Contract sprayers treat rice, orchards and hillside plots that a tractor can't enter. They need a battery-powered agricultural spraying drone that carries a full load of liquid over the crop, lands for a refill and a fresh pack, and leaves again within minutes. One person does the refilling and the pack change, often in gloves. The drone travels to the field on a trailer, so its rotors must fold away without tools.

The liquid may hold suspended powder and attacks many materials. Mist, dust and hosing down are part of every day. People work near the machine, so a failed motor must not bring it down out of control.

The maker is a die-casting and plastics-moulding firm with its own machining lines. It can't mould solid plastic thicker than about 8 mm in one shot, and it has no labour for hand lay-up.

| Need | Target or limit |
|---|---|
| Production | 20,000 a year |
| Liquid load | 40 L, 40 kg |
| Mass with pack, tank empty | 52 kg |
| Space in flight, over turning rotors | 3.3 × 3.3 m |
| Greatest lift | at least 1.5 times the loaded weight |
| One motor failed, full load | controlled landing |
| Power in hover, full load | 12.2 kW |
| Spray flow | 24 L/min, at up to 2 bar in the lines |
| Droplets | 50 to 500 microns, set in flight |
| Spread of the outlets | at least 1.5 m |
| Protection | IP55, IEC 60529 |
| Folding and pack change | one person, no tools |
| Given pack | 52.2 V, 30 Ah, 12.1 kg; body 316 × 152 × 250 mm, contacts facing down |

# The design

**What has to be lifted**

The limits add up to 92 kg at take-off. My first sum of the pieces comes out heavier, so I size the lift for 97 kg, or 952 N. That is 238 N at each of four corners. The liquid must sit near the middle, because 40 kg of it leaves during a flight.

**Eight rotors in four places**

Four single rotors in 3.3 m could be 1.56 m across and would need the least power. But if one stops, the opposite one must stop too, and the machine can't be held level and straight. Eight separate rotors survive a failure. With 184 mm between tips they shrink to 0.84 m, which gives 4.4 m² of disc and needs eight arms.

I choose four coaxial pairs of 1,372 mm rotors. They cover 5.9 m² and need only four arms. The blades of a pair are 250 mm apart and turn opposite ways.

At 97 kg each rotor needs about 8.4 N m at 1,600 rpm. Eight of them take 8 × 8.4 × 168 = 11.3 kW at the shafts. The motor is rated for 9 N m and peaks at 15 N m, so peak lift is about 1.78 times the weight. It is a bought 140 × 17 mm stator and magnet ring, driven directly. At 48 rpm/V the pack gives 2,506 rpm unloaded, and the peak needs about 2,140 rpm. The cast base carries two 6003 bearings, and two tiers of vanes draw air over the winding.

**Blades without lay-up**

The blades are moulded in glass-filled nylon. The root is 12 mm thick, beyond the moulding limit. I split the thick part along its camber line and bond in an inlay, so each piece is about 6 mm there. The pivot screw passes through both.

A blade weighs roughly 0.3 kg with its centre 0.3 m out, so at peak speed it pulls 0.3 × 0.3 × 224² = 4.5 kN. On the 10 × 12 mm bearing area that is 38 MPa. The screw is held in the bell below and in a shared clamp plate above. PTFE washers and disc springs let the blade fold by hand.

**Arms that pass each other**

Peak lift is 424 N per arm. At the mouth of the root fitting, 495 mm from the rotor axis, the 50 × 46 carbon tube sees 210 N m / 3,480 mm³ = 60 MPa. The same tube in aluminium would weigh 277 g against 160 g. Carbon is bought as straight tube, so nobody has to lay it up.

Folded in one plane, the front and rear arms of a side would meet. Each hinge is therefore rolled 20° about its arm: front arms swing down, rear arms up, and their axes cross about 235 mm apart. The rear arm folds first.

The 12 mm hinge pin carries most of the bending. The couple between the fork's ears is 251 N m / 74 mm = 3.4 kN, or 47 MPa on 6 mm of each lined bush. Because of the roll, lift also tries to open the rear hinges, with up to 424 × 0.63 × sin 20° / 0.076 = 1.2 kN at the lock. An over-centre lever with disc springs holds 1.8 kN. Its 5 mm crank needs at most 9 N m, about 70 N at the lever's end before friction. A pawl keeps it down, and a switch reports it shut.

**Frame, legs and tank**

Two die-cast cross frames, each split at mid-height, clamp the four hinge forks and two extruded side beams. Two bent 28 × 1.5 mm hoops in 6061 form the legs.

The tank is blow-moulded HDPE with a mean wall of 2.5 mm. Its tower stands between the beams, but its belly is about 440 mm wide and the opening only 336 mm, so it goes in from below. It rests in extruded shoes on three 50 kg load cells, carried by braces between the legs. The single rear cell takes the most, about 20 kg of liquid.

**Drops set by speed**

In a pressure nozzle, flow and drop size change together. A spinning disc sets drop size by its speed, so I use four of them on two carbon booms. Each handles 6 L/min. Flinging that off a 66 mm disc at 8,500 rpm takes 0.1 kg/s × 29 m/s × 0.033 m = 0.10 N m, and the motor is rated for 0.2 N m.

Two centrifugal pumps supply 12 L/min each. A shaft seal would wear in suspended powder, so magnets drive the impeller through a closed cup. The liquid needs about 0.2 × 19 × 0.0227 = 0.09 N m. The motor gives 0.25 N m, and the coupling holds 0.6 N m.

**How the pieces are made**

- **Die-cast A380:** frames, hinge fittings, motor bases and bells, and finned electronics housings. They take draft and are machined only at seats, joint faces and holes.
- **Sawn 6063 extrusions:** beams, shoes, saddles, brace clamps, and the battery latch with its channel, each with a constant section.
- **Mouldings:** glass-filled nylon where load matters, PP or PPS where liquid runs, and ASA for the shells.
- **Cut or stamped:** foam and rubber seals on steel-rule dies; the pump plate in a compound die.
- **Turned:** shafts, trunnions and magnet carriers. The hinge pins are cold-headed and ground.
- **Bought:** pack, socket, radars, cameras, valves, flow meter, small motors and standard parts.

**Leads and hoses**

Four AWG4 leads run from the pack's socket through the side beams to a distribution board behind the nose hatch. Each arm's bundle passes beside the hinge pin and through the tube to two speed controllers. Liquid goes from the strainer through a 15 mm hose and a tee to the pumps, then through the meter and 11 and 8 mm hoses to the discs.

**Building and servicing it**

The main leads go into the open lower frames, then the upper halves close. Legs, tank unit, pumps and booms follow, then the battery bay, arms with motors, nose and pack. The strainer comes free after a quarter turn of its nut. Removing the tank means undoing the braces.

**Check against the brief**

- **Production, 20,000 a year:** to be tested on the lines. Fan rings are the largest run of one moulding, at 320,000; blades come to 160,000 of each hand.
- **Load, 40 L:** to be tested; the tank's filled volume has to be measured.
- **Empty mass, 52 kg:** missed. The estimate is 57 kg, plus nearly 3 kg of wire and hose. The castings, about 15 kg in all, must be lightened, and the buyer asked whether to accept what remains of the 8 kg excess. How thin their walls can be, and still fill and bear their loads, has to be worked out.
- **Flight space:** met, 2.93 m square.
- **Lift:** to be tested. The motors' peak torque gives 1.73 times at 100 kg, but only for as long as the pack and its contacts stand the current.
- **One motor failed:** to be tested. Two opposite corners at 212 N and two at 278 N carry 100 kg, but the lone rotor runs at its peak, so the pilot must land at once.
- **Hover power, 12.2 kW:** missed by about 5% at 100 kg. Hover torque is then 8.7 N m, close to the 9 N m rating. The rotors must grow into the spare 0.37 m of flight space, and the arms with them: the battery bay's corner is 734 mm from the rear rotor axis, only 48 mm beyond the lower blades' tips. Growth of 5% alone would raise the torque to 8.7 × 1.05 = 9.1 N m, so their size and pitch have to be worked out with the motor's rating, flutter, folding and added weight.
- **Flow and pressure:** to be tested. The pump casing is thinnest round its O-ring, where it sees 0.2 × 28.6 / 1.15 = 5 MPa. Its flat end bends at up to about 0.75 × 0.2 × (26 / 2.5)² = 16 MPa, so creep and fatigue have to be worked out there.
- **Droplets:** missed at the fine end. For water at 8,500 rpm, the handbook rule for discs gives 3.8 / 890 × √(0.072 / (1,000 × 0.066)) = 0.14 mm, not 0.05 mm. Disc size, speed and motor must change; the coarse end is to be tested.
- **Outlet spread:** met, about 1.75 m.
- **IP55:** to be tested. Cooling air, and water with it, reaches the windings and bearings. Sealed bearings and potted windings aren't specified yet, and must be.
- **Attack and powder:** to be tested on the polyurethane hoses, EPDM seals and impeller bores; whatever fails needs another material.
- **Folding and pack change:** no tools needed; to be tried in gloves and timed with a refill, as one hand must lift the 12.1 kg pack.
- **Given pack:** met for fit at nominal size, with 0.5 mm a side between the guide ribs; the tolerances of pack and bay have to be added up. At peak, about 620 A crosses two contact pairs rated 150 A each, so the permitted seconds must be tested.

Other weak spots stay open. The folded machine is about 1.3 m wide over its motors, so the buyer must say whether the trailer takes it. Blade flutter is estimated at only 2,600 rpm and needs a whirl test. On a freshly charged pack, at 14 × 4.2 = 58.8 V, unloaded motors could reach 2,822 rpm, so the controllers cap them at 2,140 rpm. The lock's cast noses bear on narrow lines and will bed in, so their wear needs a test too. Motors are stopped by radio or by the pack's own switch, with no separate stop button on the machine. If the radio fails, that switch lies among turning rotors, so an independent stop must be added. The manual must have the rotors stopped by radio before anyone comes near, and the pack switched off before a refill, pack change, folding or hosing down.

**Too heavy, too thirsty and too coarse**

The lighter castings, larger rotors, longer arms, finer drops, sealed bearings, potted windings and independent stop aren't yet in the model that follows. All seven hold up its release, and so do the buyer's answers on the mass and the trailer.

design.py (build123d, millimetres) builds the pieces and their assembly, and ends with product, the parts list, where each made piece names the folder of its shop programs. Part 1 of 5:

FILE: design.py
"""Coaxial crop-spraying drone: four folding arms, eight rotors, 40 L tank, four disc atomizers."""

from functools import cache
from math import atan2, copysign, cos, degrees, hypot, pi, radians, sin, sqrt, tan

from build123d import *


# ---- The whole machine; the nose points to -y
POD_REACH = 1100
HINGE_REACH = 470
ARM_Z = 690
CORNER = 185
DRAFT = 1.5
CORE_DRAFT = 2
PIN_DRAFT = 0.6
SQUEEZE = 0.3  # each half of a split clamp stands back this far from its middle
FACE_STOCK = 0.4  # on cast faces that are machined
CLEAR = {3: 3.4, 4: 4.5, 5: 5.5, 6: 6.6, 8: 9}
PITCH = {3: 0.5, 4: 0.7, 5: 0.8, 6: 1, 8: 1.25, 10: 1.5}
PILOT = {2.9: 2.4, 3.5: 2.9}

# ---- Lift motor; z = 0 is the face of its mount
DRUM_D = 152
DRUM_BORE = 147
DRUM_Z = (18, 47)
BELL_ROOF = 2.5
STATOR_D = 140  # 36 slots, 48 rpm/V
STATOR_BORE = 104
STATOR_Z = (22, 39)
WINDING = 3  # end turns stand this far over the stack
MAGNET_Z = (21, 40)
PHASE_X = -61  # the three leads leave the winding here
SHAFT_D, BEARING_D, BEARING_W = 17, 35, 10  # bearing 6003
BEARING_SEAT = BEARING_D - 0.02  # N7
HUB_Z = (-3, 41)
SHIM_T = 0.5  # chosen from 0.1 to 1.0 at assembly, to take up the shaft's end play
SPIGOT_D = 42
FOOT_SCREWS = (33, 4, 0)  # radius, count, first angle
FOOT_TOP = 7
BELL_HUB_TOP = 58
BELL_DRAINS = (36, 2, 90)
GUARD_FLOOR = 1.5
GUARD_SLOTS = 48
FAN_D = 164
FAN_BORE = 124
FAN_TIER = 11
FAN_WALL = 1.2
FAN_VANES = 24
COVER_Z = DRUM_Z[1] + 2 * FAN_TIER
COVER_WALL = 1.5
COVER_SCREWS = (61, 4, 45)

# ---- Propeller: 97 kg hover at 1,600 rpm and 8.4 N m; the peak of 15 N m lifts 1.78 times that
ROTOR_D = 1372
PIVOT_R = 48
PIVOT_D = 10  # ISO 7379 shoulder screw 10 x 30, M8
PIVOT_SEAT = 72
WASHER_D, WASHER_T = 30, 1
ROOT_R, ROOT_T = 19, 12
BLADE_Z = PIVOT_SEAT + WASHER_T + ROOT_T / 2
CLAMP_Z = PIVOT_SEAT + 2 * WASHER_T + ROOT_T
CLAMP_T = 4
# The screw is tightened on its shoulder, and three disc springs, 4.05 high when free, grip the blade with 660 N
BLADE_SPRINGS = (10.2, 20, 0.8, 3, 3)  # bore, diameter, thickness, count, fitted height
BLADE_TIP = ROTOR_D / 2 - PIVOT_R
# Blade sections: distance from the pivot, leading edge, chord, pitch angle, thickness, camber
BLADE_ROWS = [
    (25, 18, 36, 0, 11, 0),
    (45, 20, 42, 1, 11, 0.3),
    (80, 24, 56, 5, 10.5, 0.9),
    (105, 28, 76, 11.5, 10, 2.1),
    (130, 31, 91, 15.5, 10, 3),
    (165, 32, 98, 15.5, 9.5, 3.3),
    (220, 32, 97, 13.5, 9, 3.3),
    (290, 30, 89, 11, 8, 3),
    (380, 27, 78, 9, 6.8, 2.4),
    (470, 23, 66, 7.5, 5.4, 1.9),
    (550, 19, 55, 6.5, 4, 1.5),
    (605, 13, 44, 5.5, 3, 1.2),
    (BLADE_TIP, 0, 24, 5.5, 2, 0.6),
]
BLADE_EDGE = 1  # the sections are thickest at a fifth of the chord, which keeps flutter above 2,600 rpm
# The solid blade is too thick for one shot: under the camber line, this part is moulded apart
INLAY = [(-15, -6), (-6, -15), (24, -15), (25, -6), (80, -10), (140, -25), (220, -25), (500, 4), (500, 16), (220, 27),
         (140, 26), (30, 15), (-6, 15), (-15, 6)]
INLAY_LOW, INLAY_DROP = -12, 0.1  # the level of that outline; the pocket's floor under the camber line
INLAY_GAP = 0.25  # all round, filled by the glue

# ---- Motor mount; the origin is where arm and rotor axes cross, x points outward
POD_HALF = 56
POD_FLAT = 34
POD_SEAT = 46
MOUNT_WALL = 2
NECK_X = (-250, -60)
NECK_HALF, NECK_TOP = 36, 30
NECK_RIBS = [x + 8 * k for x in (-212, -140) for k in range(5)]
SLEEVE_X = (-305, -235)
TUBE_D, TUBE_BORE = 50, 46
MOUNT_EARS = [(-294, 33), (-260, 33), (49, 49)]
MOUNT_EAR_TOP = 10
MOUNT_PEG_X, MOUNT_PEG_D = -264, 6  # keys the mount on the tube
NECK_WINDOW = (-220, -88, -23, 23)
PHASE_SLOT = (PHASE_X - 5.5, PHASE_X + 5.5, -9.5, 9.5)
ESC_X = (-246, -80)
ESC_HALF = 35
ESC_ROOF = 16
ESC_TOP = 26
ESC_WALL = 1.8
ESC_FIN_PITCH = 7
ESC_SCREWS = [(x, side * 30) for x in (-228, -88) for side in (1, -1)]
ESC_FLANGE = 3
ESC_BOARD = (150, 46)
ESC_BOARD_X = sum(ESC_X) / 2
ESC_BOARD_Z = ESC_ROOF - ESC_WALL - 4  # its back; the solder joints stay clear of the roof
ESC_BOARD_SCREWS = [(x, y) for x in (-71, 71) for y in (-18, 18)]
ESC_PADS, ESC_PITCH, ESC_HOLE = (-41, 68.5), 8, 4.4  # x of the pack's and the motor's leads
GAP_PAD, GAP_PAD_X = (38, 40, 2), 36  # behind the transistors
PAD_SQUEEZE = 0.3
BOARD_T = 1.6
GASKET_T = 0.8

# ---- Arm hinge; the origin is on the arm's axis in the butting face, x points outward, the arm folds to +y
FOLD_PIVOT = (0, 30)
FOLD_RANGE = 120  # the arm then lies beside the body
FOLD_ROLL = 20  # the hinge is rolled about the arm, so that folded arms pass over each other
FORK_D = 60
FORK_END = -190
FORK_GAP, FORK_TOP = 34, 40  # half heights
FORK_BACK = -40
FORK_STOP = (-14, FOLD_PIVOT[1] - 14 * tan(radians(FOLD_RANGE)))
HINGE_SIDE = -35
KNUCKLE_R = 13
ROOT_TOP = FORK_GAP - 1.1
ROOT_BOX = 32
ROOT_END = 135
TUBE_X = (55, POD_REACH - HINGE_REACH + SLEEVE_X[1])
FORK_BUSH_X, TUBE_BUSH_X = FORK_END + 62, TUBE_X[1] - 50
TUBE_SCREW_X = 124
TUBE_SCREW_SEAT = 38
HINGE_PIN_D, HINGE_PIN_L, HINGE_PIN_THREAD = 12, 2 * FORK_TOP + 0.4, 14
ROOT_WINDOW = 14  # half height of the cable's way
INDEX_HOLE = (24, 10)  # the plunger drops in here, and holds the folded arm's 11 N m with 350 N
INDEX_BOSS, INDEX_TOP = 20, 42

# ---- Arm lock: an eye bolt on the fork, and a lever whose noses bear on the root and draw the bolt over centre
LOCK_PIVOT = (-18, -46)
LOCK_PIN_D = 6
LOCK_LUG, LUG_REACH, LUG_TIP = 10, 8, -59  # the fork's lug: half height, length ahead of the pin, outer face
LINK_D, LINK_L, EYE_D, EYE_W = 6, 80, 14, 7  # eye bolt DIN 444 M6 x 80
LINK_SLOT = 4  # half width
LINK_RANGE = 35
CRADLE_X, CRADLE_TIP = 30, -57  # the root's lug: the face that the noses bear on, outer face
CRADLE_R = 5
LEVER_NOSE = 10  # radius
LOCK_CRANK, LOCK_OVER = 5, 8  # from the noses' centre to the trunnion, and how far it lies past dead centre
LOCK_RANGE = 90
TRUNNION_D, TRUNNION_FLAT, TRUNNION_WAIST = 14, 4, 7
LINK_SPRINGS = (6.2, 12.5, 2.1, 2, 4.4)
LEVER_END = 170
LEVER_RIM, LEVER_BACK = -40, LOCK_PIVOT[1] - LEVER_NOSE
LEVER_HALF, LEVER_TAIL, LEVER_ROOM, LEVER_WALL = 12.5, 11, 8.3, 2.5  # three half widths, and the back's thickness
SWITCH_X, SWITCH_FACE, SWITCH_BOSS = 80, -44, -33
SWITCH_D, SWITCH_L, SWITCH_GAP = 8, 25, 1
PAWL_PIVOT = (122, -47)
PAWL_HALF, PAWL_PIN_D, PAWL_RANGE = 7.5, 3, 20
PAWL_LIP = (1, 10)  # tip and underside of the root's lip, from the pawl's pivot
SPRING_X = 9  # from the pawl's pivot
SPRING_D, SPRING_WIRE, SPRING_FREE, SPRING_L = 6, 0.5, 14, 10

# ---- Centre frame; the origin of a cross frame is its middle, its arms point to -y
FRAME_TOP = 36
FRAME_WALL = 2.2
FRAME_ROOF = 2.5
FRAME_HALF = 25
FORK_SEAT = HINGE_REACH + FORK_END - CORNER * sqrt(2)  # along the arm from the corner, as the next three
FRAME_SLEEVE = 95
FRAME_EARS = (44, 83)
FORK_SCREW = 63
FRAME_EAR_TOP = 12
FRAME_RELIEF = 156  # outside this x the halves stand apart, so that their screws clamp the forks
ROOF_SCREWS = (45, 80, 108, 133)
ROOF_WINDOW = (-32, 32, -16, 16)
FEED_HOLE = 18
CABLE_GATE = (92, 152, 24)  # from, to, half height
# Bushes, spacers, grommets and the plug boot are knifed open to take the cables; the cuts are not drawn
BUNDLE_D, BUSH_T, GROMMET_T = 15, 10, 6
GATE_HOLES = {"plus": (110, 10, 8.4), "minus": (110, -10, 8.4), "spray": (121, 0, 9),
              "front": (137, 10, BUNDLE_D), "rear": (137, -10, BUNDLE_D)}  # x, z, diameter
BOARD_PAD = (62, -31, 18)  # x, face, height of its screw
BEAM_W, BEAM_H = 34, 2 * (FRAME_TOP - FRAME_ROOF)
BEAM_WALL, BEAM_FLANGE = 2, 5.5
BEAM_START, BEAM_SOCKET = 58, 100
BEAM_SCREWS = [(x, y) for x in (-8, 8) for y in (66, 79, 92)]
BEAM_HOLE = 5.2  # six M5 screws press each flange to the frame, and carry the arms' moment by friction
BEAM_HALF = CORNER - BEAM_START
SPACER_Y = 105
BEAM_LANES = {"plus": (-6, 16), "minus": (-6, 3), "spray": (7, 9), "rear": (0, -14)}  # x and z

# ---- Landing gear; a hoop lies in its own xy plane, x toward the tail, y = 0 under the frame
LEG_D, LEG_WALL, LEG_BEND = 28, 1.5, 60
LEG_TOP = (191, 163, ARM_Z - FRAME_TOP)
LEG_SPLAY = 14
LEG_START = 14
LEG_KNEE = 140
LEG_RAKE = (10, 31)  # front, rear
LEG_RAMP = (32, 36)
SKID_RISE = 68
SOCKET_L = 110
SOCKET_FLANGE = 5
SOCKET_BOLT = 85
SOCKET_SCREWS = [(CORNER - LEG_TOP[0] + dx, dy) for dx in (-11, 11) for dy in (-28, 28)]
BRACE_Z = 368
BRACE_D, BRACE_WALL = 22, 2
BRACE_FLAT = 30
BRACE_EYE = 29  # from the leg's axis to the brace's bolt
BRACE_END = 11
STRAP_W, STRAP_T, STRAP_TAIL = 36, 3, -23

# ---- Tank, in the machine's frame. Each facet is given by three corners of the right side.
TANK_SEAM = 65  # y of the mould's parting, the filler and the outlet
TANK_WALL = 2.5  # the mean of a blown wall, which is thinner in the corners
TANK_ROUND, TANK_BLEND = 14, 6
TANK_LEDGE = 407
TANK_BELLY = {
    "front": [(0, -208, 410), (100, -208, 410), (0, -208, 470)],
    "front slope": [(0, -208, 478), (100, -208, 478), (0, -150, 516)],
    "front corner": [(185, -208, 410), (185, -208, 470), (218, -170, 410)],
    "front top": [(0, -150, 516), (100, -150, 516), (0, TANK_SEAM, 521)],
    "front shoulder": [(216, -170, 442), (222, TANK_SEAM, 444), (168, TANK_SEAM, 521)],
    "front side": [(216, -170, 410), (216, -170, 442), (222, TANK_SEAM, 444)],
    "front ledge": [(0, -190, TANK_LEDGE), (100, -190, TANK_LEDGE), (0, TANK_SEAM, 402)],
    "rear ledge": [(0, 254, TANK_LEDGE), (100, 254, TANK_LEDGE), (0, TANK_SEAM, 402)],
    "rear side": [(190, 276, 410), (190, 276, 444), (222, TANK_SEAM, 444)],
    "rear shoulder": [(190, 276, 440), (222, TANK_SEAM, 444), (168, TANK_SEAM, 521)],
    "rear top": [(0, 276, 468), (100, 276, 468), (0, TANK_SEAM, 521)],
    "rear": [(0, 276, 410), (100, 276, 410), (0, 276, 470)],
}
TANK_SUMP = {
    "front": [(0, -170, 340), (100, -170, 340), (0, -170, 400)],
    "front side": [(192, -170, 400), (178, -170, 340), (198, TANK_SEAM, 400)],
    "front floor": [(0, -170, 322), (30, -170, 322), (0, TANK_SEAM, 280)],
    "front bilge": [(30, -170, 322), (30, TANK_SEAM, 280), (180, TANK_SEAM, 304)],
    "rear floor": [(0, 200, 335), (30, 200, 335), (0, TANK_SEAM, 280)],
    "rear bilge": [(30, 200, 335), (30, TANK_SEAM, 280), (180, TANK_SEAM, 304)],
    "rear side": [(170, 200, 400), (156, 200, 340), (198, TANK_SEAM, 400)],
    "rear": [(0, 200, 340), (100, 200, 340), (0, 200, 400)],
    "top": [(0, 0, 436), (100, 0, 436), (0, 100, 436)],
}
TANK_TOWER = {
    "front": [(0, -115, 516), (100, -115, 516), (0, -85, 730)],
    "front side": [(144, -115, 516), (150, TANK_SEAM, 516), (126, TANK_SEAM, 730)],
    "front top": [(0, -85, 722), (100, -85, 722), (0, TANK_SEAM, 730)],
    "rear top": [(0, 140, 727), (100, 140, 727), (0, TANK_SEAM, 730)],
    "rear side": [(147, 140, 516), (150, TANK_SEAM, 516), (126, TANK_SEAM, 730)],
    "rear": [(0, 142, 516), (100, 142, 516), (0, 142, 730)],
    "foot": [(0, 0, 470), (100, 0, 470), (0, 100, 470)],
}
TANK_RECESS = {
    "back": [(0, -140, 300), (50, -140, 300), (0, -160, 460)],
    "side": [(68, -208, 300), (66, -208, 460), (52, -150, 300)],
    "roof": [(0, -208, 466), (50, -208, 466), (0, -160, 456)],
    "mouth": [(0, -260, 300), (50, -260, 300), (0, -260, 460)],
    "foot": [(0, -200, 250), (50, -200, 250), (0, -100, 250)],
}
FILLER_D, FILLER_TOP = 102, 752
OUTLET_D, OUTLET_Z, OUTLET_BORE = 40, 260, 24
# Both necks are blown with a coarse two-start thread; cap and nut shut in a quarter of a turn
THREAD_LEAD, THREAD_H, THREAD_FLANK = 12, 3, 15
THREAD_DEPTH = 11.5  # of the loaded flank's middle, under the sealing face
RIDGE_ARC, LUG_ARC, THREAD_PLAY = 130, 44, 0.5
CAP_SEAL = (94, 109.6, 4)  # closed-cell EPDM, which the neck's lip squeezes with about 80 N
CAP_GAP = 2.8  # from the lip to the cap's crown
CAP_H, CAP_WALL = 24, 2.5
NUT_H, FITTING_T = 23.5, 2.5
SEAL_T = 2.5  # a 3 mm rubber washer, squeezed
SUCTION_TAIL, SUCTION_BORE = 16.7, 12
BARB_PITCH, BARB_DEPTH = 3.5, 0.6
LEVEL_SPOT = (-60, 365)  # x and z on the sump's rear face
CELLS = ([(-145, 1), (145, -1)], [(0, -1)])  # x of each tank foot, and the way its cell points: front, rear
CELL_SCREWS = (32, 52)
CELL_SIZE = (72, 22, 12)
FOOT_D, FOOT_H = 16, 9.8
SHOE_LENGTHS = (84, 200)  # front, rear
SHOE_LIP, SHOE_WASHER = 22, 3
SADDLE_X = (20, 64)
SADDLE_TOP = 17

# ---- Pumps; a pump's z runs outward from the middle of the machine
PUMP_Z = 172
PUMP_OFFSET = 42  # from the plate to the pumps' axis
PLATE_T = 2.5
PLATE_SADDLE = 46
PLATE_OUTLINE = [(110, 382), (110, 215), (134, 200), (134, 138)]  # x and height
SPRAY_MODULE_Z = 318
BOOT_LIP, BOOT_WALL, BOOT_H, BOOT_ROOF = 1.2, 2, 26, 4
TEE_HALF = 36
PORT_D, PORT_BORE = 20, 15
GLAND_D, GLAND_W = 23.2, 3  # for the O-ring 19.6 x 2 in each mouth of the tee
LEAD_IN, LEAD_IN_ANGLE, LEAD_IN_R = 1.5, 20, 0.5  # to ISO 3601-2
GLAND_TOP = TEE_HALF - LEAD_IN
CASING_Z = (38, 62)
CASING_BORE = 52
PUMP_WALL = 2.5
PUMP_SCREWS = (34, 4, 0)
OUTLET_AT = 49  # along the pump
OUTLET_RISE = 17  # the outlet leaves the casing on a tangent
OUTLET_END = 58
IMPELLER_NOSE = 51
CUP_END = 86
CUP_D = 32
LANTERN_END = 98
SPINDLE_D = 5
CARRIER_SCREW = 92
PUMP_MOTOR = (56, 40, 25)  # diameter, length, screw circle
COLLAR_Z = (106, 126)
COLLAR_SCREW = 22
METER_TOP = 256
METER_LEAD = (22, 230)
METER_SCREWS = [(0, 200), (0, 235)]

# ---- Booms; a boom's x runs outward from the rear leg's axis, its y upward
BOOM_Z = 305
BOOM_SWEEP, BOOM_RISE = 22, 4
BOOM_D, BOOM_BORE = 22, 19
BOOM_X = (24, 575)
SHELL_WALL = 2
SHELL_DEPTH = 18
PEG_D, PEG_DEPTH = 5, 2  # moulded pegs key each shell to its tubes
PEG_X = {"clamp": 42, "inner": 277, "outer": 556}
NECK_PEG = 10
SHELL_SEAT = 4  # plastic under a screw's head
INNER_X, INNER_LEAN, INNER_DROP = 292, 18, 118
OUTER_X, OUTER_DROP = 642, 42
VALVE_X = (228, 488)
VALVE_DROP = 38
ATOMIZER_D, ATOMIZER_H = 54, 52
ATOMIZER_NECK = 22
ATOMIZER_MOTOR = (35, 36, 25)  # diameter, length, screw circle
ATOMIZER_SCREWS = (31, 2, 90)
FEED_H = 16
FEED_R, GALLERY_W, GALLERY_WALL = 20, 4.4, 1.8
FEED_RING_T, JETS, JET_D = 1.6, 12, 1.6  # 0.2 bar at 6 L/min, so that all jets run alike
DISC_D = 66
DISC_Z = -ATOMIZER_H - FEED_H - 10
SMALL_SHAFT = 5
DISC_SHAFT, DISC_STUD = FEED_H + 8, 7

# ---- Nose, in the machine's frame
NOSE_TOP, NOSE_FLOOR, NOSE_SEAM = 760, 608, 672
NOSE_WALL = 2
HATCH_Y = -308
NOSE_HEART = (0, -250, 690)
NOSE = {
    "top": [(0, -150, NOSE_TOP), (100, -150, NOSE_TOP), (0, -300, NOSE_TOP)],
    "shoulder": [(122, -150, NOSE_TOP), (122, -300, NOSE_TOP), (181, -150, 741)],
    "upper side": [(184, -150, NOSE_SEAM), (184, -260, NOSE_SEAM), (181, -150, 741)],
    "lower side": [(184, -150, NOSE_SEAM), (184, -260, NOSE_SEAM), (182, -150, 650)],
    "cheek": [(184, -268, NOSE_SEAM), (62, -368, NOSE_SEAM), (181, -266, 730)],
    "brow": [(54, -372, 706), (181, -266, 730), (50, -322, NOSE_TOP)],
    "forehead": [(0, -372, 706), (54, -372, 706), (0, -322, NOSE_TOP)],
    "face": [(0, -372, 706), (54, -372, 706), (0, -352, 632)],
    "jaw": [(184, -268, NOSE_SEAM), (62, -368, NOSE_SEAM), (62, -356, 632)],
    "chin": [(0, -352, 632), (54, -352, 632), (0, -330, NOSE_FLOOR)],
    "bilge": [(182, -150, 654), (182, -260, 654), (62, -150, NOSE_FLOOR)],
    "floor": [(0, -150, NOSE_FLOOR), (50, -150, NOSE_FLOOR), (0, -300, NOSE_FLOOR)],
    "hatch top": [(0, HATCH_Y, NOSE_TOP), (50, HATCH_Y, NOSE_TOP), (0, -372, NOSE_TOP - 1)],
    "hatch bilge": [(182, HATCH_Y, 654), (62, HATCH_Y, NOSE_FLOOR), (62, -372, NOSE_FLOOR + 1)],
    "hatch floor": [(0, HATCH_Y, NOSE_FLOOR), (50, HATCH_Y, NOSE_FLOOR), (0, -372, NOSE_FLOOR + 1)],
    "back": [(0, -142, NOSE_SEAM), (100, -142, NOSE_SEAM), (0, -146, NOSE_TOP)],
    "under back": [(0, -142, NOSE_SEAM), (100, -142, NOSE_SEAM), (0, -170, NOSE_FLOOR)],
}
HATCH_GAP = 1.4
HATCH_SEAT = HATCH_GAP + 2.6 - HATCH_Y  # of its screws, along -y
HATCH_SEAL = (6, 2)  # width and thickness
HATCH_HINGE = (-310, 601)  # y and z of its pins
HATCH_KNUCKLE = 46
HATCH_RANGE = 135
HATCH_SCREWS = [(side * 72, 720) for side in (1, -1)]
LAMP_SPOT = (92, 690)  # x and z on the cheek
EYE_SPOT = (158, 697)
RADAR_Y = -245
RADOME_D, RADOME_Z = 110, (744, 945)
RADOME_SCREW_Z = 751
RADOME_SEAL = (RADOME_D - 2.5, RADOME_D + 10, 3)
PORTHOLE_Z, PORTHOLE_D = 928, 14
RADAR_SCREWS = (34, 2, 0)
AERIAL_SPOT = (154, -174)
AERIAL_SEAT = 778
SHELL_SCREWS = [(side * 22, -170) for side in (1, -1)]
WHIP_SPOT = (48, -225)
GIMBAL_Y, GIMBAL_DROP = -278, 24
GIMBAL_SCREWS = [(side * 16, GIMBAL_Y) for side in (1, -1)]
STEREO_Y = -240
CELL_CABLE_Y = -205
STEREO_SCREWS = [(side * 16, STEREO_Y) for side in (1, -1)]
DECK_Z = ARM_Z + FRAME_TOP
DECK_T = 4
PEDESTAL_TOP = 758
MODULE_SPOT = (90, -222)  # the avionics lie to the right of the radar, the radio to its left
MODULE_SIZE = (56, 88)
MODULE_BOARD = (46, 76)
MODULE_BOARD_SCREWS = [(x, y) for x in (-19, 19) for y in (-34, 34)]
MODULE_ROOF, MODULE_LUG = 13, 2.6
MODULE_SEAT = MODULE_ROOF - GAP_PAD[2] + PAD_SQUEEZE
DAMPER_D, DAMPER_NECK, DAMPER_L = 7, 4.5, 6  # the flight controller hangs in four of these
MODULE_SCREWS = [(0, side * 49) for side in (1, -1)]
MODULE_WINDOW = [(-22, -38), (22, -38), (22, 6), (6, 6), (6, -4), (-22, -4)]  # its x runs outward
RADIO_AT, RADIO_H = (7.5, -6), 4  # the link module on the radio board
RADIO_PAD = (24, 18, 2)  # leads the heat of its can into the deck
HUB_BOARD = (168, 92)
HUB_Z0 = 677  # height of the distribution board's middle
HUB_T = 2
HUB_STUDS = [(x, y) for x in (76, -76) for y in (23, 3)]  # plus and minus of each side
STUD_PINS, STUD_HOLE = [(2.54 * x, 2.54 * y) for x in range(-2, 3) for y in range(-2, 3)], 1.5

# ---- Battery, behind the rear cross frame
PACK_VOLTS = 52.2
BATTERY = (316, 152, 250)
BATTERY_Y, BATTERY_Z = 304, 498
BATTERY_NOSE = (56, 160, 750, 780)  # half width, front, underside, top
BAY_WALL = 2.2
BAY_FLANGE = 4
BAY_RIB = 154
BAY_CORNER, BAY_SILL = 112, 60  # the rear wall is open to the air between these x, above this height
BAY_PLAY, BAY_RAMP = 0.5, 30  # of the pack between the guide ribs at the floor; length of their lead-in
BAY_KEY = (90, 6, 60)  # x, depth and height of the rib on which a reversed pack stands
LATCH_PIVOT = (62, 755)  # x and z; it lies under the catch, so no pull on the pack can open it
LATCH_CATCH = (2, 15)  # the upper edge of the pack's lug, from the pivot
LATCH_W, LATCH_WALL, LATCH_PIN_D, LATCH_RANGE = 28, 3, 5, 20
LATCH_TAIL, LATCH_SEAT = 17, 1  # underside of the thumb lever, over the pivot; depth of the spring's seats
LATCH_SPRING = (30, 9, 0.8, 32)  # distance from the pivot, diameter, wire, free length
REAR_SHELL_TOP = 746
SOCKET_PINS = [(x, CORNER + y) for x in (-10, 10) for y in (-8, 8)]
DATA_PINS = [(x, CORNER + y) for x in (-21, 21) for y in (-10, 10)]  # the pack's CAN bus
GUIDE_PINS = [(side * 28, CORNER) for side in (1, -1)]
REAR_RADAR_SCREWS = [(side * 30, 350) for side in (1, -1)]

# ---- Catalogue parts
BOLT_D = 10  # shoulder diameter, h8
BOLT_L = 30  # shoulder length, +0.25 / 0
BOLT_M = 8  # thread, major diameter
BOLT_PITCH = 1.25  # thread pitch
BOLT_B = 13  # thread length below the shoulder, neck included
BOLT_NECK = 6.25  # neck diameter between thread and shoulder
BOLT_NECKW = 2.8  # neck length, without thread
BOLT_RELIEF = 2  # grinding relief under the head, where the shoulder doesn't guide
BOLT_HEAD = 16  # head diameter
BOLT_K = 7  # head height
BOLT_HEX = 5  # hexagon socket, across flats
BOLT_SOCKET = 4.2  # socket depth
BOLT_SEAT = CLAMP_Z + CLAMP_T + BLADE_SPRINGS[-1] - BOLT_L  # the shoulder stands on this floor in the bell
BUSH_BORE = 12  # shaft diameter
BUSH_OD = 14  # housing bore
BUSH_L = 7  # length in all, flange included
BUSH_FLANGE = 20  # flange diameter
BUSH_WALL = 1.0  # wall and flange thickness
BUSH_CH = 0.6  # length of the 20 degree lead-in outside
CLIP_T = 1  # ring thickness
CLIP_LUG = 3.8  # height of the lugs, across the ring
CLIP_B = 2.3  # ring's width opposite the gap
CLIP_HOLE = 1.7  # plier holes
CLIP_WIDE = 3.4  # width of a lug, along the ring
CLIP_GROOVE = 16.2  # groove diameter
CLIP_GAP = 3.3  # gap between the lugs, fitted
PLUNGER_D = 12  # body's thread
PLUNGER_PITCH = 1.5  # thread pitch, fine
PLUNGER_PIN = 6  # pin diameter, hardened
PLUNGER_TRAVEL = 6  # the pin stands out by, and draws back by
PLUNGER_THREAD = 20  # thread length under the hexagon
PLUNGER_AF = 14  # hexagon across flats
PLUNGER_HEX = 7  # hexagon height
PLUNGER_KNOB = 25  # knob diameter
PLUNGER_KNOBH = 24  # knob height

CAN = ["CANH", "CANL"]  # at 250 kbit/s, which bears the arms' stubs of 1.4 m
BUS = ["+12V", "GND", *CAN]
THROTTLES = [f"PULSE{k}" for k in range(1, 9)]
CAMERAS = ["GIMBAL", "LEFT", "STEREO", "RIGHT"]
CAMERA_FEED = ["+12V_CAMERAS", "GND"]
BRIDGE = ["+5V", "GND", "CELL_P", "CELL_N"]
COLOURS = ["red", "black", "yellow", "green"]
HOVER_AMPS = 30
# The spray board's sockets, from J1 on: x, y, and the hole that the boot has for the cable
SPRAY_SOCKETS = [(61.5, -10.5, 8.8), (48, -13, 2.7), (-47, 8, 6), (61.5, 8.5, 6), (-32, 12, 3.8), (6, 12, 3.8),
                 (24, 14, 3.1), (42, 14, 2.9), (10, -13, 3.4), (-28, -13, 3.1)]
# Free lengths of each harness, in the order of its runs
FREE = {
    "Arm front": [81, 160, 522, 85, 74, 100, 90, 74, 100, 90, 210],
    "Arm rear": [81, 125, 211, 170, 522, 90, 73, 100, 95, 76, 100, 95, 220],
    "Switch": [85],
    "Phases": [105],
    "Pack plus": [92, 145, 211, 265],
    "Pack minus": [92, 145, 211, 270],
    "Pack data": [125, 140, 215, 245],
    "Boom right": [21, 470, 175, 100, 44, 75, 46, 65],
    "Boom left": [21, 460, 175, 100, 44, 75, 46, 65],
    "Atomizer inner": [180],
    "Atomizer outer": [190],
    "Main hose": [415],
    "Boom hose": [220],
    "Inner hose": [212],
    "Outer hose": [118],
    "Spray feed": [50, 65, 130, 140, 211, 260, 285, 62, 125, 12, 125, 30, 135],
    "Flow meter": [29, 115],
    "Level switch": [30, 85],
    "Rear load cell": [29, 135],
    "Rear radar": [29, 200],
    "Pump right": [21, 110, 95],
    "Pump left": [21, 140, 95],
    "Avionics board": [90],
    "Radio board": [90],
    "Camera right": [100, 76, 145],
    "Camera left": [80],
    "Stereo bar": [215],
    "Gimbal": [215],
    "Lamp right": [230],
    "Satellite aerial right": [135],
    "Radio aerial right": [215],
    "Lamp left": [250],
    "Satellite aerial left": [145],
    "Radio aerial left": [145],
    "Front radar": [80],
    "Front load cells": [95, 195, 95, 95, 63],
    "Suction hose": [173],
}


# ======== Features that many pieces share

ADD, CUT = Mode.ADD, Mode.SUBTRACT
MIDDLE = [(0, 0)]
BOTH = (1, -1)


def polar(radius, angle):
    return radius * cos(radians(angle)), radius * sin(radians(angle))


def circle_of(radius, count, start=0):
    return [polar(radius, start + 360 * k / count) for k in range(count)]


def turned(points, angle, about=(0, 0)):
    """The points, turned about the origin and then shifted to `about`."""
    c, s = polar(1, angle)
    return [(about[0] + x * c - y * s, about[1] + x * s + y * c) for x, y in points]


def rect(x0, x1, y0, y1):
    return [(x0, y0), (x1, y0), (x1, y1), (x0, y1)]


def about_x(points):
    """An outline from its half on one side of the x axis."""
    return [*points, *[(x, -y) for x, y in reversed(points) if y]]


def about_y(points):
    return [*points, *[(-x, y) for x, y in reversed(points) if x]]


def inside_of(points, inset):
    """An anticlockwise outline, moved inward by a wall."""
    corners = [Vector(p) for p in points]
    normals = [Vector(0, 0, 1).cross(b - a).normalized() for a, b in zip(corners, corners[1:] + corners[:1])]
    return [p + (m + n) * (inset / (1 + m.dot(n))) for p, m, n in zip(corners, normals[-1:] + normals[:-1], normals)]


def lean(height, angle=DRAFT):
    return height * tan(radians(angle))


def prism(points, z0, z1, draft=0, r=0, inset=0, mode=ADD, on=Plane.XY):
    """Sketches the outline at z0, with corner radius r, and extrudes it to z1, narrowing by the draft."""
    way = 1 if z1 > z0 else -1
    points = [(x, way * y) for x, y in points]
    if sum(a[0] * b[1] - a[1] * b[0] for a, b in zip(points, points[1:] + points[:1])) < 0:
        points.reverse()
    with BuildSketch(Plane(on.offset(z0).origin, on.x_dir, on.z_dir * way)) as sketch:
        Polygon(*inside_of(points, inset), align=None)
        if r:
            fillet(sketch.vertices(), r)
    return extrude(sketch.sketch, amount=abs(z1 - z0), taper=draft, mode=mode)


def spun(profile, spots=MIDDLE, mode=ADD, on=Plane.XY, arc=360):
    """Revolves the (radius, z) profile about the plane's normal, at each spot."""
    with BuildSketch(Plane.XZ) as sketch:
        Polygon(*profile, align=None)
    shape = revolve(sketch.sketch, Axis.Z, arc, mode=Mode.PRIVATE).solid()
    return add([shape.moved(on.location * Pos(*spot)) for spot in spots], mode=mode)


def posts(spots, d, z0, z1, draft=0, mode=ADD, on=Plane.XY, arc=360):
    """Round posts of diameter d at z0, narrowing toward z1."""
    spun([(0, z0), (d / 2, z0), (d / 2 - lean(abs(z1 - z0), draft), z1), (0, z1)], spots, mode, on, arc)


def holes(spots, d, z0, z1, draft=0, on=Plane.XY):
    posts(spots, d, z0, z1, draft, CUT, on)


def blind_taps(spots, d, top, depth):
    """Tapped that deep from above, or from below if it is negative; the drill goes three pitches further."""
    core, floor = (d - PITCH[d]) / 2, top - depth - copysign(3 * PITCH[d], depth)
    spun([(0, top), (d / 2, top), (d / 2, top - depth), (core, top - depth), (core, floor),
          (0, floor - copysign(0.6 * core, depth))], spots, CUT)


def round_pattern(feature, count, start=0, mode=ADD):
    add([feature.solid().rotate(Axis.Z, start + 360 * k / count) for k in range(count)], mode=mode)


def make_ring(bore, outside, height):
    with BuildPart() as ring:
        spun(rect(bore / 2, outside / 2, 0, height))
    return ring.part


def make_coil(d, wire, length):
    return make_ring(d - 2 * wire, d, length)


def facet(corners, heart):
    """The plane through three corners, looking away from the heart of the body."""
    a, b, c = map(Vector, corners)
    normal = (b - a).cross(c - a).normalized()
    return Plane(a, z_dir=normal if normal.dot(a - Vector(heart)) > 0 else -normal)


def faceted(facets, heart, inset=0):
    """A block trimmed by each facet and its mirror image in x."""
    with BuildPart() as body:
        with Locations(heart):
            Box(1000, 1000, 1000)
        for corners in facets.values():
            for side in BOTH:
                plane = facet([(side * x, y, z) for x, y, z in corners], heart)
                if side > 0 or abs(plane.z_dir.X) > 1e-6:
                    split(bisect_by=plane.offset(-inset), keep=Keep.BOTTOM)
    return body.part


# ======== Lift motor and propeller


def motor_base_casting():
    seat = STATOR_BORE / 2
    with BuildPart() as base:
        spun([(15, HUB_Z[0] - 0.5), (21.4, HUB_Z[0] - 0.5), (21.6, GUARD_FLOOR), (seat + 2, GUARD_FLOOR),
              (seat + 1.5, STATOR_Z[0] + 0.4), (seat + 0.8, STATOR_Z[0] + 0.4), (seat + 0.4, STATOR_Z[1]),
              (seat - 1.5, STATOR_Z[1]), (seat - 2.2, 4), (22, 4), (20.6, HUB_Z[1] + 0.5),
              (17.1, HUB_Z[1] + 0.5), (16.7, HUB_Z[1] - BEARING_W + 0.4), (15.9, HUB_Z[1] - BEARING_W + 0.4)])
        posts(circle_of(*FOOT_SCREWS), 13, GUARD_FLOOR, -0.4, 3)
        posts(circle_of(*FOOT_SCREWS), 13, 3, FOOT_TOP, 3)
        round_pattern(prism(rect(20, seat - 0.8, -1.5, 1.5), 3, 18, CORE_DRAFT, mode=Mode.PRIVATE), 4, 45)
        holes([polar(39, a + side * 19) for a in range(45, 360, 90) for side in BOTH], 17, 4.5, 0, 4)
    return base.part


def make_motor_base():
    """Carries the stator outside and both bearings inside"""
    low, high = HUB_Z
    seat = BEARING_SEAT / 2
    with BuildPart() as base:
        add(motor_base_casting())
        spun([(0, low - 1), (45, low - 1), (45, 0), (SPIGOT_D / 2, 0), (SPIGOT_D / 2, low + 0.5),
              (SPIGOT_D / 2 - 0.5, low), (seat + 0.5, low), (seat, low + 0.5), (seat, low + BEARING_W),
              (0, low + BEARING_W)], mode=CUT)
        spun([(0, high - BEARING_W), (seat, high - BEARING_W), (seat, high - 0.5), (seat + 0.5, high), (24, high),
              (24, high + 1), (0, high + 1)], mode=CUT)
        spun(rect(STATOR_BORE / 2 - 0.03, 60, STATOR_Z[0], high), mode=CUT)
        holes(circle_of(*FOOT_SCREWS), CLEAR[5], -1, FOOT_TOP + 1)
    return base.part


def make_stator():
    """Wound stack of a frameless outer-rotor motor"""
    low, high = STATOR_Z
    with BuildPart() as stator:
        spun([(STATOR_BORE / 2, low), (55, low), (56, low - WINDING), (67, low - WINDING), (68, low),
              (STATOR_D / 2, low), (STATOR_D / 2, high), (68, high), (67, high + WINDING), (56, high + WINDING),
              (55, high), (STATOR_BORE / 2, high)])
        round_pattern(prism(rect(64, 72, -0.8, 0.8), 0, 50, mode=Mode.PRIVATE), 36, 5, CUT)
    return stator.part


def make_magnet_ring():
    with BuildPart() as ring:
        spun(rect(STATOR_D / 2 + 0.5, DRUM_BORE / 2 - 0.03, *MAGNET_Z))
    return ring.part


def pivots():
    return circle_of(PIVOT_R, 2)


def motor_bell_casting():
    low, top = DRUM_Z
    under = top - BELL_ROOF
    with BuildPart() as bell:
        spun([(7.6, HUB_Z[1] - 0.4), (11, HUB_Z[1] - 0.4), (11.3, under), (71, under), (72.4, under - 1.4),
              (DRUM_BORE / 2 - 0.3, low), (DRUM_D / 2, low), (DRUM_D / 2 - 0.5, top), (14, top),
              (13.5, BELL_HUB_TOP + FACE_STOCK), (8.2, BELL_HUB_TOP + FACE_STOCK)])
        posts(pivots(), 21, under + 1, PIVOT_SEAT + 0.4, DRAFT)
        round_pattern(prism(rect(12, 59, -2.2, 2.2), under + 1, BELL_HUB_TOP - 1, 2, mode=Mode.PRIVATE), 2)
        posts(circle_of(*COVER_SCREWS), 8, under + 1, COVER_Z, DRAFT)
        holes(pivots(), 6.2, PIVOT_SEAT + 1, under - 1, DRAFT)
        # The inner windows also let a driver through to the foot screws.
        holes(circle_of(FOOT_SCREWS[0], 4, 45), 28, top + 0.5, under - 1, 5)
        holes([polar(51, a + k) for a in (90, 270) for k in (-22, 0, 22)], 14, top + 0.5, under - 1, 5)
        holes(circle_of(*BELL_DRAINS), 6.4, top + 0.5, under - 1, 5)
    return bell.part


def make_motor_bell():
    with BuildPart() as bell:
        add(motor_bell_casting())
        holes(MIDDLE, DRUM_BORE, 0, MAGNET_Z[1])
        holes(MIDDLE, 30, 0, HUB_Z[1])
        holes(MIDDLE, SHAFT_D, 0, PIVOT_SEAT)
        holes(pivots(), 24, PIVOT_SEAT, PIVOT_SEAT + 1)
        holes(MIDDLE, 30, BELL_HUB_TOP, BELL_HUB_TOP + 1)
        holes(pivots(), PIVOT_D, BOLT_SEAT, PIVOT_SEAT)
        holes(pivots(), 8, MAGNET_Z[1], PIVOT_SEAT)
        blind_taps(circle_of(*COVER_SCREWS), 3, COVER_Z, 8)
    return bell.part


def motor_shaft_profile():
    """From the circlip's end to the head: groove DIN 471 for 17, journals f6, seat in the bell 0.04 tight."""
    r, low = SHAFT_D / 2 - 0.012, HUB_Z[0] - SHIM_T
    return [(r - 0.6, low - 4), (r, low - 3.4), (r, low - 1.1), (8.1, low - 1.1), (8.1, low), (r, low),
            (r, HUB_Z[1] + 0.5), (r + 0.032, HUB_Z[1] + 1.5), (r + 0.032, BELL_HUB_TOP), (10.5, BELL_HUB_TOP),
            (10.5, BELL_HUB_TOP + 2.5)]


def make_motor_shaft():
    outside = motor_shaft_profile()
    with BuildPart() as shaft:
        spun([(6, outside[0][1]), *outside, (6, outside[-1][1])])
    return shaft.part


def guard_slots(inner, outer, mode):
    slot = prism(rect(-1.75, 1.75, 5, 11), inner, outer, mode=Mode.PRIVATE, on=Plane.YZ)
    round_pattern(slot, GUARD_SLOTS, 180 / GUARD_SLOTS, mode)


def make_motor_guard():
    """Slotted dish under the winding, keyed by the base's feet."""
    with BuildPart() as guard:
        spun([(0, 0), (68, 0), (DRUM_D / 2 - 3, 3), (DRUM_D / 2, 12), (DRUM_D / 2 + 0.1, 15), (0, 15)])
        spun([(0, GUARD_FLOOR), (67.6, GUARD_FLOOR), (DRUM_D / 2 - 4.3, 4), (DRUM_D / 2 - 1.5, 12.3),
              (DRUM_D / 2 - 1.4, 15), (0, 15)], mode=CUT)
        guard_slots(66, 80, CUT)
        holes(MIDDLE, SPIGOT_D + 3, -1, 3)
        holes(circle_of(*FOOT_SCREWS), 13.4, -1, 3)
        # A spout lines the mount's slot for the three leads
        prism(rect(*PHASE_SLOT), 0, -4, 1, r=5, inset=-1)
        prism(rect(*PHASE_SLOT), -5, 3, r=4, mode=CUT)
    return guard.part


def make_fan_ring():
    """One tier of the cooling fan; notches key it on the bell's posts."""
    with BuildPart() as ring:
        spun(rect(FAN_BORE / 2, FAN_D / 2, 0, FAN_WALL))
        vane = prism(rect(FAN_BORE / 2 + 3, FAN_D / 2 - 0.2, -0.65, 0.65), FAN_WALL, FAN_TIER, 1, mode=Mode.PRIVATE)
        round_pattern(vane, FAN_VANES, 180 / FAN_VANES)
        holes(circle_of(*COVER_SCREWS), 8.2, -1, 3)
    return ring.part


def make_motor_cover():
    with BuildPart() as cover:
        spun([(0, 0), (FAN_D / 2, 0), (FAN_D / 2 - 0.1, 1), (FAN_D / 2 - 1, COVER_WALL), (0, COVER_WALL)])
        spun([(33, 0), (33.1, -3), (34.1, -3), (34.2, 0)])
        holes(pivots(), 20.4, -1, 3)
        holes(circle_of(*COVER_SCREWS), CLEAR[3], -1, 3)
    return cover.part


def blade_line(row, hand, side):
    """Points of one section from nose to tail: its back (side 1), its camber line (0) or its face (-1)."""
    x, nose, chord, pitch, thick, camber = row
    points = []
    for u in (0, 0.03, 0.1, 0.2, 0.35, 0.55, 0.78, 1):
        swell = 3.5 * sqrt(u) * (1 - u) ** 2
        half = (BLADE_EDGE + (thick - BLADE_EDGE) * swell) / 2
        ((y, z),) = turned([(nose - u * chord, camber * (4 * u * (1 - u) - 0.7) + side * half)], pitch)
        ((y, _),) = turned([(nose - u * chord, 0)], pitch)
        points.append(Vector(x, hand * (y + 0.2 * abs(side) * (2 * u - 1)), z))
    return points


@cache
def whole_blade(hand):
    """Hand 1 turns anticlockwise seen from above. The origin is the middle of the pivot."""
    with BuildPart() as blade:
        sections = []
        for row in BLADE_ROWS:
            back, middle, face = (blade_line(row, hand, side) for side in (1, 0, -1))
            with BuildLine(mode=Mode.PRIVATE) as section:
                Spline(*back)
                Polyline(back[-1], middle[-1], face[-1])
                Spline(*reversed(face))
                Polyline(face[0], middle[0], back[0])
            sections.append(Face(section.wire()))
        loft(sections, ruled=True)
        with BuildSketch() as root:
            with Locations((4, 0)):
                Rectangle(2 * ROOT_R + 8, 2 * ROOT_R)
            fillet(root.vertices().group_by(Axis.X)[0], ROOT_R - 0.5)
        extrude(amount=ROOT_T / 2, both=True, taper=DRAFT)
        holes(MIDDLE, PIVOT_D + 0.2, -ROOT_T, ROOT_T)
    return blade.part


@cache
def under_camber(hand):
    """All that lies under the camber lines, carried on level beyond the blade."""
    first, last = BLADE_ROWS[0], BLADE_ROWS[-1]
    with BuildPart() as under:
        sections = []
        for row in [(-100, *first[1:]), *BLADE_ROWS, (last[0] + 100, *last[1:])]:
            line = blade_line(row, hand, 0)
            nose, tail, x, y = line[0], line[-1], row[0], hand * 200
            with BuildLine(mode=Mode.PRIVATE) as section:
                Spline(*line)
                Polyline(tail, (x, -y, tail.Z), (x, -y, -200), (x, y, -200), (x, y, nose.Z), nose)
            sections.append(Face(section.wire()))
        loft(sections, ruled=True)
    return under.part


@cache
def blade_pocket(hand, inset=0):
    with BuildPart() as pocket:
        prism([(x, hand * y) for x, y in INLAY], INLAY_LOW, -INLAY_LOW, 1, r=3, inset=inset)
        add(level(-INLAY_DROP) * under_camber(hand), mode=Mode.INTERSECT)
    return pocket.part


def make_blade(hand):
    with BuildPart() as blade:
        add(whole_blade(hand))
        add(blade_pocket(hand, -INLAY_GAP), mode=CUT)
    return blade.part


def make_blade_inlay(hand):
    """Bonded with epoxy over its whole back; the pivot screw passes through it too."""
    with BuildPart() as inlay:
        add(whole_blade(hand))
        add(blade_pocket(hand), mode=Mode.INTERSECT)
    return inlay.part


def blade_clamp_casting():
    with BuildPart() as clamp:
        prism(about_x(about_y([(PIVOT_R + 18, 9), (PIVOT_R + 8, 18), (34, 18), (30, 23)])), 0, CLAMP_T, 3, r=4)
        # A stowed blade lies against the ends of these ribs.
        for side in BOTH:
            prism(rect(ROOT_R - PIVOT_R, PIVOT_R - ROOT_R, side * 17.5, side * 21), 0, -8, 2)
        holes(MIDDLE, 26, CLAMP_T, -1, 4)
    return clamp.part


def make_blade_clamp():
    with BuildPart() as clamp:
        add(blade_clamp_casting())
        holes(pivots(), PIVOT_D + 0.1, -1, CLAMP_T + 1)
    return clamp.part


# ======== Motor mount and speed controller


def pod_outline():
    return about_x([(POD_HALF, POD_FLAT), (POD_FLAT, POD_HALF), (-POD_FLAT, POD_HALF), (-72, 26)])


def mount_ears(side):
    return [(x, side * y) for x, y in MOUNT_EARS]


@cache
def mount_skin():
    with BuildPart() as skin:
        prism(pod_outline(), 0, POD_SEAT + 0.4, DRAFT, r=8)
        prism(rect(*NECK_X, -NECK_HALF, NECK_HALF), 0, NECK_TOP, DRAFT, r=8)
        posts(MIDDLE, TUBE_D + 6, SLEEVE_X[0], NECK_X[0] + 4, on=Plane.YZ, arc=180)
        posts(mount_ears(1) + mount_ears(-1), 13, 0, MOUNT_EAR_TOP, 3)
        for angle in (0, 90, 270):  # half of a six-sided panel on each free face
            face = Plane.YZ.offset(POD_HALF - 1).rotated((0, -DRAFT, 0))
            panel = prism([(24, -4), (23, 22), (0, 34), (-23, 22), (-24, -4)], 0, 2.5, 30, mode=Mode.PRIVATE, on=face)
            add(panel.rotate(Axis.Z, angle))
        for side in BOTH:
            prism(turned(rect(-8, 0, -6.4, 6.4), side * 45, mount_ears(side)[2]), 0, MOUNT_EAR_TOP, 3)
            for x in NECK_RIBS:
                prism(rect(x - 1.6, x + 1.6, side * (NECK_HALF - 2), side * (NECK_HALF + 2)), 0, NECK_TOP - 8, 2)
        split(bisect_by=Plane.XY)
    return skin.part

def mount_half_casting():
    with BuildPart() as room:
        prism(pod_outline(), 0, POD_SEAT - 3, DRAFT, r=6, inset=MOUNT_WALL)
        prism(rect(NECK_X[0], -48, -NECK_HALF, NECK_HALF), 0, NECK_TOP - MOUNT_WALL, DRAFT, r=6, inset=MOUNT_WALL)
        prism(rect(SLEEVE_X[1] - 3.5, SLEEVE_X[1] + 2.2, -40, 40), NECK_TOP, 0, DRAFT, mode=CUT)
        posts(circle_of(*FOOT_SCREWS), 13, POD_SEAT, POD_SEAT - 10, 3, CUT)
        posts(ESC_SCREWS, 10, NECK_TOP, NECK_TOP - 7, 3, CUT)
        posts(MIDDLE, TUBE_D, SLEEVE_X[0] - 1, SLEEVE_X[1], on=Plane.YZ, arc=180)
        posts(MIDDLE, TUBE_BORE, SLEEVE_X[1] - 1, SLEEVE_X[1] + 4, on=Plane.YZ, arc=180)
    with BuildPart() as half:
        add(mount_skin())
        add(room.part, mode=CUT)
        prism(rect(SLEEVE_X[0] - 1, NECK_X[0] - 0.5, -45, 45), 0, SQUEEZE, 20, mode=CUT)
        posts([(MOUNT_PEG_X, 0)], MOUNT_PEG_D, TUBE_D / 2 + 1, TUBE_BORE / 2, 3)
        prism(rect(*NECK_WINDOW), NECK_TOP - 3, NECK_TOP + 1, 5, r=5, mode=CUT)
        prism(rect(*PHASE_SLOT), POD_SEAT - 4, POD_SEAT + 1, 2, r=5, inset=-1.5, mode=CUT)
        holes(MIDDLE, SPIGOT_D - 0.4, POD_SEAT - 4, POD_SEAT + 1, 3)
        holes(mount_ears(1), 3.9, 0, MOUNT_EAR_TOP, 1)
        holes(mount_ears(-1), CLEAR[5] + 0.4, 0, MOUNT_EAR_TOP, 1)
        holes(circle_of(*FOOT_SCREWS), 3.9, POD_SEAT - 10, POD_SEAT + 1, 1)
    return half.part


def make_mount_half():
    """Two of these close round the arm tube: one side's ears are tapped, the other's are clear."""
    with BuildPart() as half:
        add(mount_half_casting())
        prism(rect(-80, 80, -80, 80), POD_SEAT, POD_SEAT + 1, mode=CUT)
        holes(MIDDLE, SPIGOT_D + 0.1, POD_SEAT - 4, POD_SEAT + 1)
        holes(circle_of(*FOOT_SCREWS), 5, POD_SEAT - 11, POD_SEAT)
        holes(ESC_SCREWS, 3, NECK_TOP - 8, NECK_TOP)
        holes(mount_ears(1), 5, 0, MOUNT_EAR_TOP)
    return half.part


def esc_board_screws():
    return turned(ESC_BOARD_SCREWS, 0, (ESC_BOARD_X, 0))


def esc_housing_casting():
    x0, x1 = ESC_X
    with BuildPart() as housing:
        for k in range(-3, 4):
            prism(rect(x0 + 8, x1 - 8, k * ESC_FIN_PITCH - 1.1, k * ESC_FIN_PITCH + 1.1), ESC_ROOF - 1, ESC_TOP, 2)
        prism([(x0, ESC_ROOF - 2), (x0 + 32, ESC_TOP + 1), (x1 - 22, ESC_TOP + 1), (x1, ESC_ROOF - 2)], -40, 40,
              mode=Mode.INTERSECT, on=Plane.XZ)
        prism(rect(x0, x1, -ESC_HALF, ESC_HALF), 0, ESC_FLANGE, 3, r=7)
        prism(rect(x0 + 2, x1 - 2, -26.5, 26.5), 0, ESC_ROOF, 3, r=6)
        prism(rect(x0 + 2, x1 - 2, -26.5, 26.5), 0, ESC_ROOF - ESC_WALL, 3, r=4, inset=ESC_WALL, mode=CUT)
        for x, y in esc_board_screws():
            prism(rect(x - 3.2, x + 3.2, y - 3.6, y + 3.6), ESC_ROOF - 1, ESC_ROOF + 4, 2, r=0.5)
        posts(esc_board_screws(), 7, ESC_ROOF - 1, ESC_BOARD_Z, 3)
        x, (long, wide, thick) = ESC_BOARD_X + GAP_PAD_X, GAP_PAD
        prism(rect(x - long / 2, x + long / 2, -wide / 2, wide / 2), ESC_ROOF - 1, ESC_BOARD_Z + thick - PAD_SQUEEZE, 3,
              r=1)
    return housing.part


def make_esc_housing():
    with BuildPart() as housing:
        add(esc_housing_casting())
        holes(ESC_SCREWS, CLEAR[3], 0, ESC_FLANGE)
        blind_taps(esc_board_screws(), 3, ESC_BOARD_Z, -5.5)
    return housing.part


def make_esc_gasket():
    with BuildPart() as gasket:
        prism(rect(*ESC_X, -ESC_HALF, ESC_HALF), 0, GASKET_T + 0.2, r=7)
        prism(rect(*NECK_WINDOW), -1, 2, r=5, mode=CUT)
        holes(ESC_SCREWS, CLEAR[3], -1, 2)
    return gasket.part


def esc_wire_holes():
    return [(x, (k - (count - 1) / 2) * ESC_PITCH) for x, count in zip(ESC_PADS, (2, 3)) for k in range(count)]


def make_board(size, screws=(), d=3.2, thickness=BOARD_T):
    with BuildPart() as board:
        with BuildSketch():
            Rectangle(*size)
        extrude(amount=thickness)
        if screws:
            holes(screws, d, 0, thickness)
    return board.part


def make_controller_board():
    with BuildPart() as board:
        add(make_board(ESC_BOARD, ESC_BOARD_SCREWS))
        holes(esc_wire_holes(), ESC_HOLE, 0, BOARD_T)
    return board.part


# ======== Arm hinge and lock


def both_ways(points, top, draft=DRAFT, r=0):
    for side in BOTH:
        prism(points, 0, side * top, draft, r)


def barrel(spot, d, top):
    """An upright boss with draft to both sides of the parting."""
    tip = d / 2 - lean(top)
    spun([(0, -top), (tip, -top), (d / 2, 0), (tip, top), (0, top)], [spot])


def index_spot():
    """Where the root's index hole lies when the arm is folded."""
    return turned([(INDEX_HOLE[0] - FOLD_PIVOT[0], INDEX_HOLE[1] - FOLD_PIVOT[1])], FOLD_RANGE, FOLD_PIVOT)[0]


@cache
def fork_cores():
    """The room in the fork's head, the pocket for the eye bolt, and the bore of its shank."""
    x, y = LOCK_PIVOT
    with BuildPart() as head:
        prism(rect(HINGE_SIDE + 4.5, 80, 0.4 - FORK_GAP, FORK_GAP - 0.4), 16, FORK_STOP[0], 0.7, r=3, on=Plane.YZ)
        prism(rect(HINGE_SIDE + 5, 33, 1 - FORK_GAP, FORK_GAP - 1), FORK_STOP[0], FORK_BACK + 5, 2, r=4, on=Plane.YZ)
        posts(MIDDLE, FORK_D - 5, FORK_BACK + 6, -110, 0.7, on=Plane.YZ)
    with BuildPart() as pocket:  # its outer edge stops the swung bolt
        edge = y - lean(LUG_REACH, LINK_RANGE) - LINK_D / 2 / cos(radians(LINK_RANGE)) + lean(x + LUG_REACH, 0.7)
        prism(rect(edge, y + EYE_D / 2 + 1.5, -LINK_SLOT, LINK_SLOT), 0, x - EYE_D / 2 - 1, 0.7, r=1, on=Plane.YZ)
    with BuildPart() as shank:
        posts(MIDDLE, FORK_D - 5, FORK_END - 1, -110, 0.7, on=Plane.YZ)
    return head.part, pocket.part, shank.part


def hinge_fork_casting():
    py, x, (ix, iy) = FOLD_PIVOT[1], LOCK_PIVOT[0], index_spot()
    with BuildPart() as fork:
        spun([(0, FORK_END), (FORK_D / 2, FORK_END), (FORK_D / 2, -105), (FORK_D / 2 + 1.5, FORK_BACK + 3),
              (0, FORK_BACK + 3)], on=Plane.YZ)
        both_ways([(FORK_BACK, HINGE_SIDE), (1.4, HINGE_SIDE), (1.4, py), (ix + 6, py), (ix + 6, iy), (ix - 4, iy + 7),
                   (FORK_STOP[0] + 2, FORK_STOP[1]), (FORK_STOP[0] - 5, FORK_STOP[1]), (FORK_STOP[0] - 8, 38),
                   (FORK_BACK, 36)], FORK_TOP, r=2)
        barrel(FOLD_PIVOT, 2 * KNUCKLE_R + 2, FORK_TOP)
        barrel((ix, iy), INDEX_BOSS + 1, INDEX_TOP)
        for side in BOTH:  # a gusset above and below runs out along the shank
            prism([(FORK_BACK + 3, side * 28), (FORK_BACK + 3, side * (FORK_TOP - 1)), (-108, side * 28)], 0, 3, 20,
                  on=Plane.XZ)
            prism([(FORK_BACK + 3, side * 28), (FORK_BACK + 3, side * (FORK_TOP - 1)), (-108, side * 28)], 0, -3, 20,
                  on=Plane.XZ)
        tip, wall = LUG_TIP - FACE_STOCK, HINGE_SIDE + 2
        both_ways([(x - 11, wall), (x - 11, tip), (x + LUG_REACH, tip), (x + LUG_REACH, wall - 7), (-2, wall)], LOCK_LUG,
                  1, 1)
        both_ways([(FORK_BACK + 1, wall), (x - 10, tip + 2), (x - 10, wall)], 1.8)
        add(fork_cores(), mode=CUT)
    return fork.part


def fork_screw_x():
    return FORK_END + FORK_SCREW - FORK_SEAT


def make_hinge_fork():
    with BuildPart() as fork:
        add(hinge_fork_casting())
        prism(rect(0, 20, -50, 80), -FORK_GAP, FORK_GAP, mode=CUT)
        prism(rect(8, 90, -FORK_GAP, FORK_GAP), FORK_STOP[0], 1, r=6, mode=CUT, on=Plane.YZ)
        prism(rect(-40, 0, -70, LUG_TIP), -20, 20, mode=CUT)
        holes([FOLD_PIVOT], BUSH_OD, -50, 50)
        holes([LOCK_PIVOT], LOCK_PIN_D, -20, 20)
        holes([index_spot()], PLUNGER_D, -50, 50)  # a right arm's plunger takes one ear, a left arm's the other
        for side in BOTH:  # either pair of holes clocks the fork in the frame
            holes([(fork_screw_x(), 0)], 6.2, -40, 40, on=Plane.XY.rotated((side * FOLD_ROLL, 0, 0)))
    return fork.part


@cache
def root_cores():
    """The room in the root's head with the cable's window, the slot for the eye bolt, and the bore for the tube."""
    with BuildPart() as head:
        prism(rect(HINGE_SIDE + 5, 21.5, 4 - ROOT_TOP, ROOT_TOP - 4), -16, ROOT_BOX - 5, 1, r=4, on=Plane.YZ)
        prism(rect(0, 60, -ROOT_WINDOW, ROOT_WINDOW), -16, 21, 1, r=3, on=Plane.YZ)
    with BuildPart() as slot:
        prism(rect(CRADLE_TIP - 1, HINGE_SIDE - 2, -LINK_SLOT - 1, LINK_SLOT + 1), 0, CRADLE_X + 4, 0.7, on=Plane.YZ)
    with BuildPart() as sleeve:
        spun([(0, 21), (22.4, 21), (23, TUBE_X[0]), (TUBE_D / 2 + 0.05, TUBE_X[0]),
              (TUBE_D / 2 + 0.85, ROOT_END + 1), (0, ROOT_END + 1)], on=Plane.YZ)
        add(head.part, mode=CUT)
    return head.part, slot.part, sleeve.part


def cradle_path():
    """The middle of the cut that leaves the cradle's face, and its lip, which keeps the noses from slipping out."""
    x, y = CRADLE_X + CRADLE_R, LOCK_PIVOT[1]
    return [(x + 10, y - 12.5), (x, y - 2.5), (x, y + 5)]


def at_pawl(points):
    return turned(points, 0, PAWL_PIVOT)
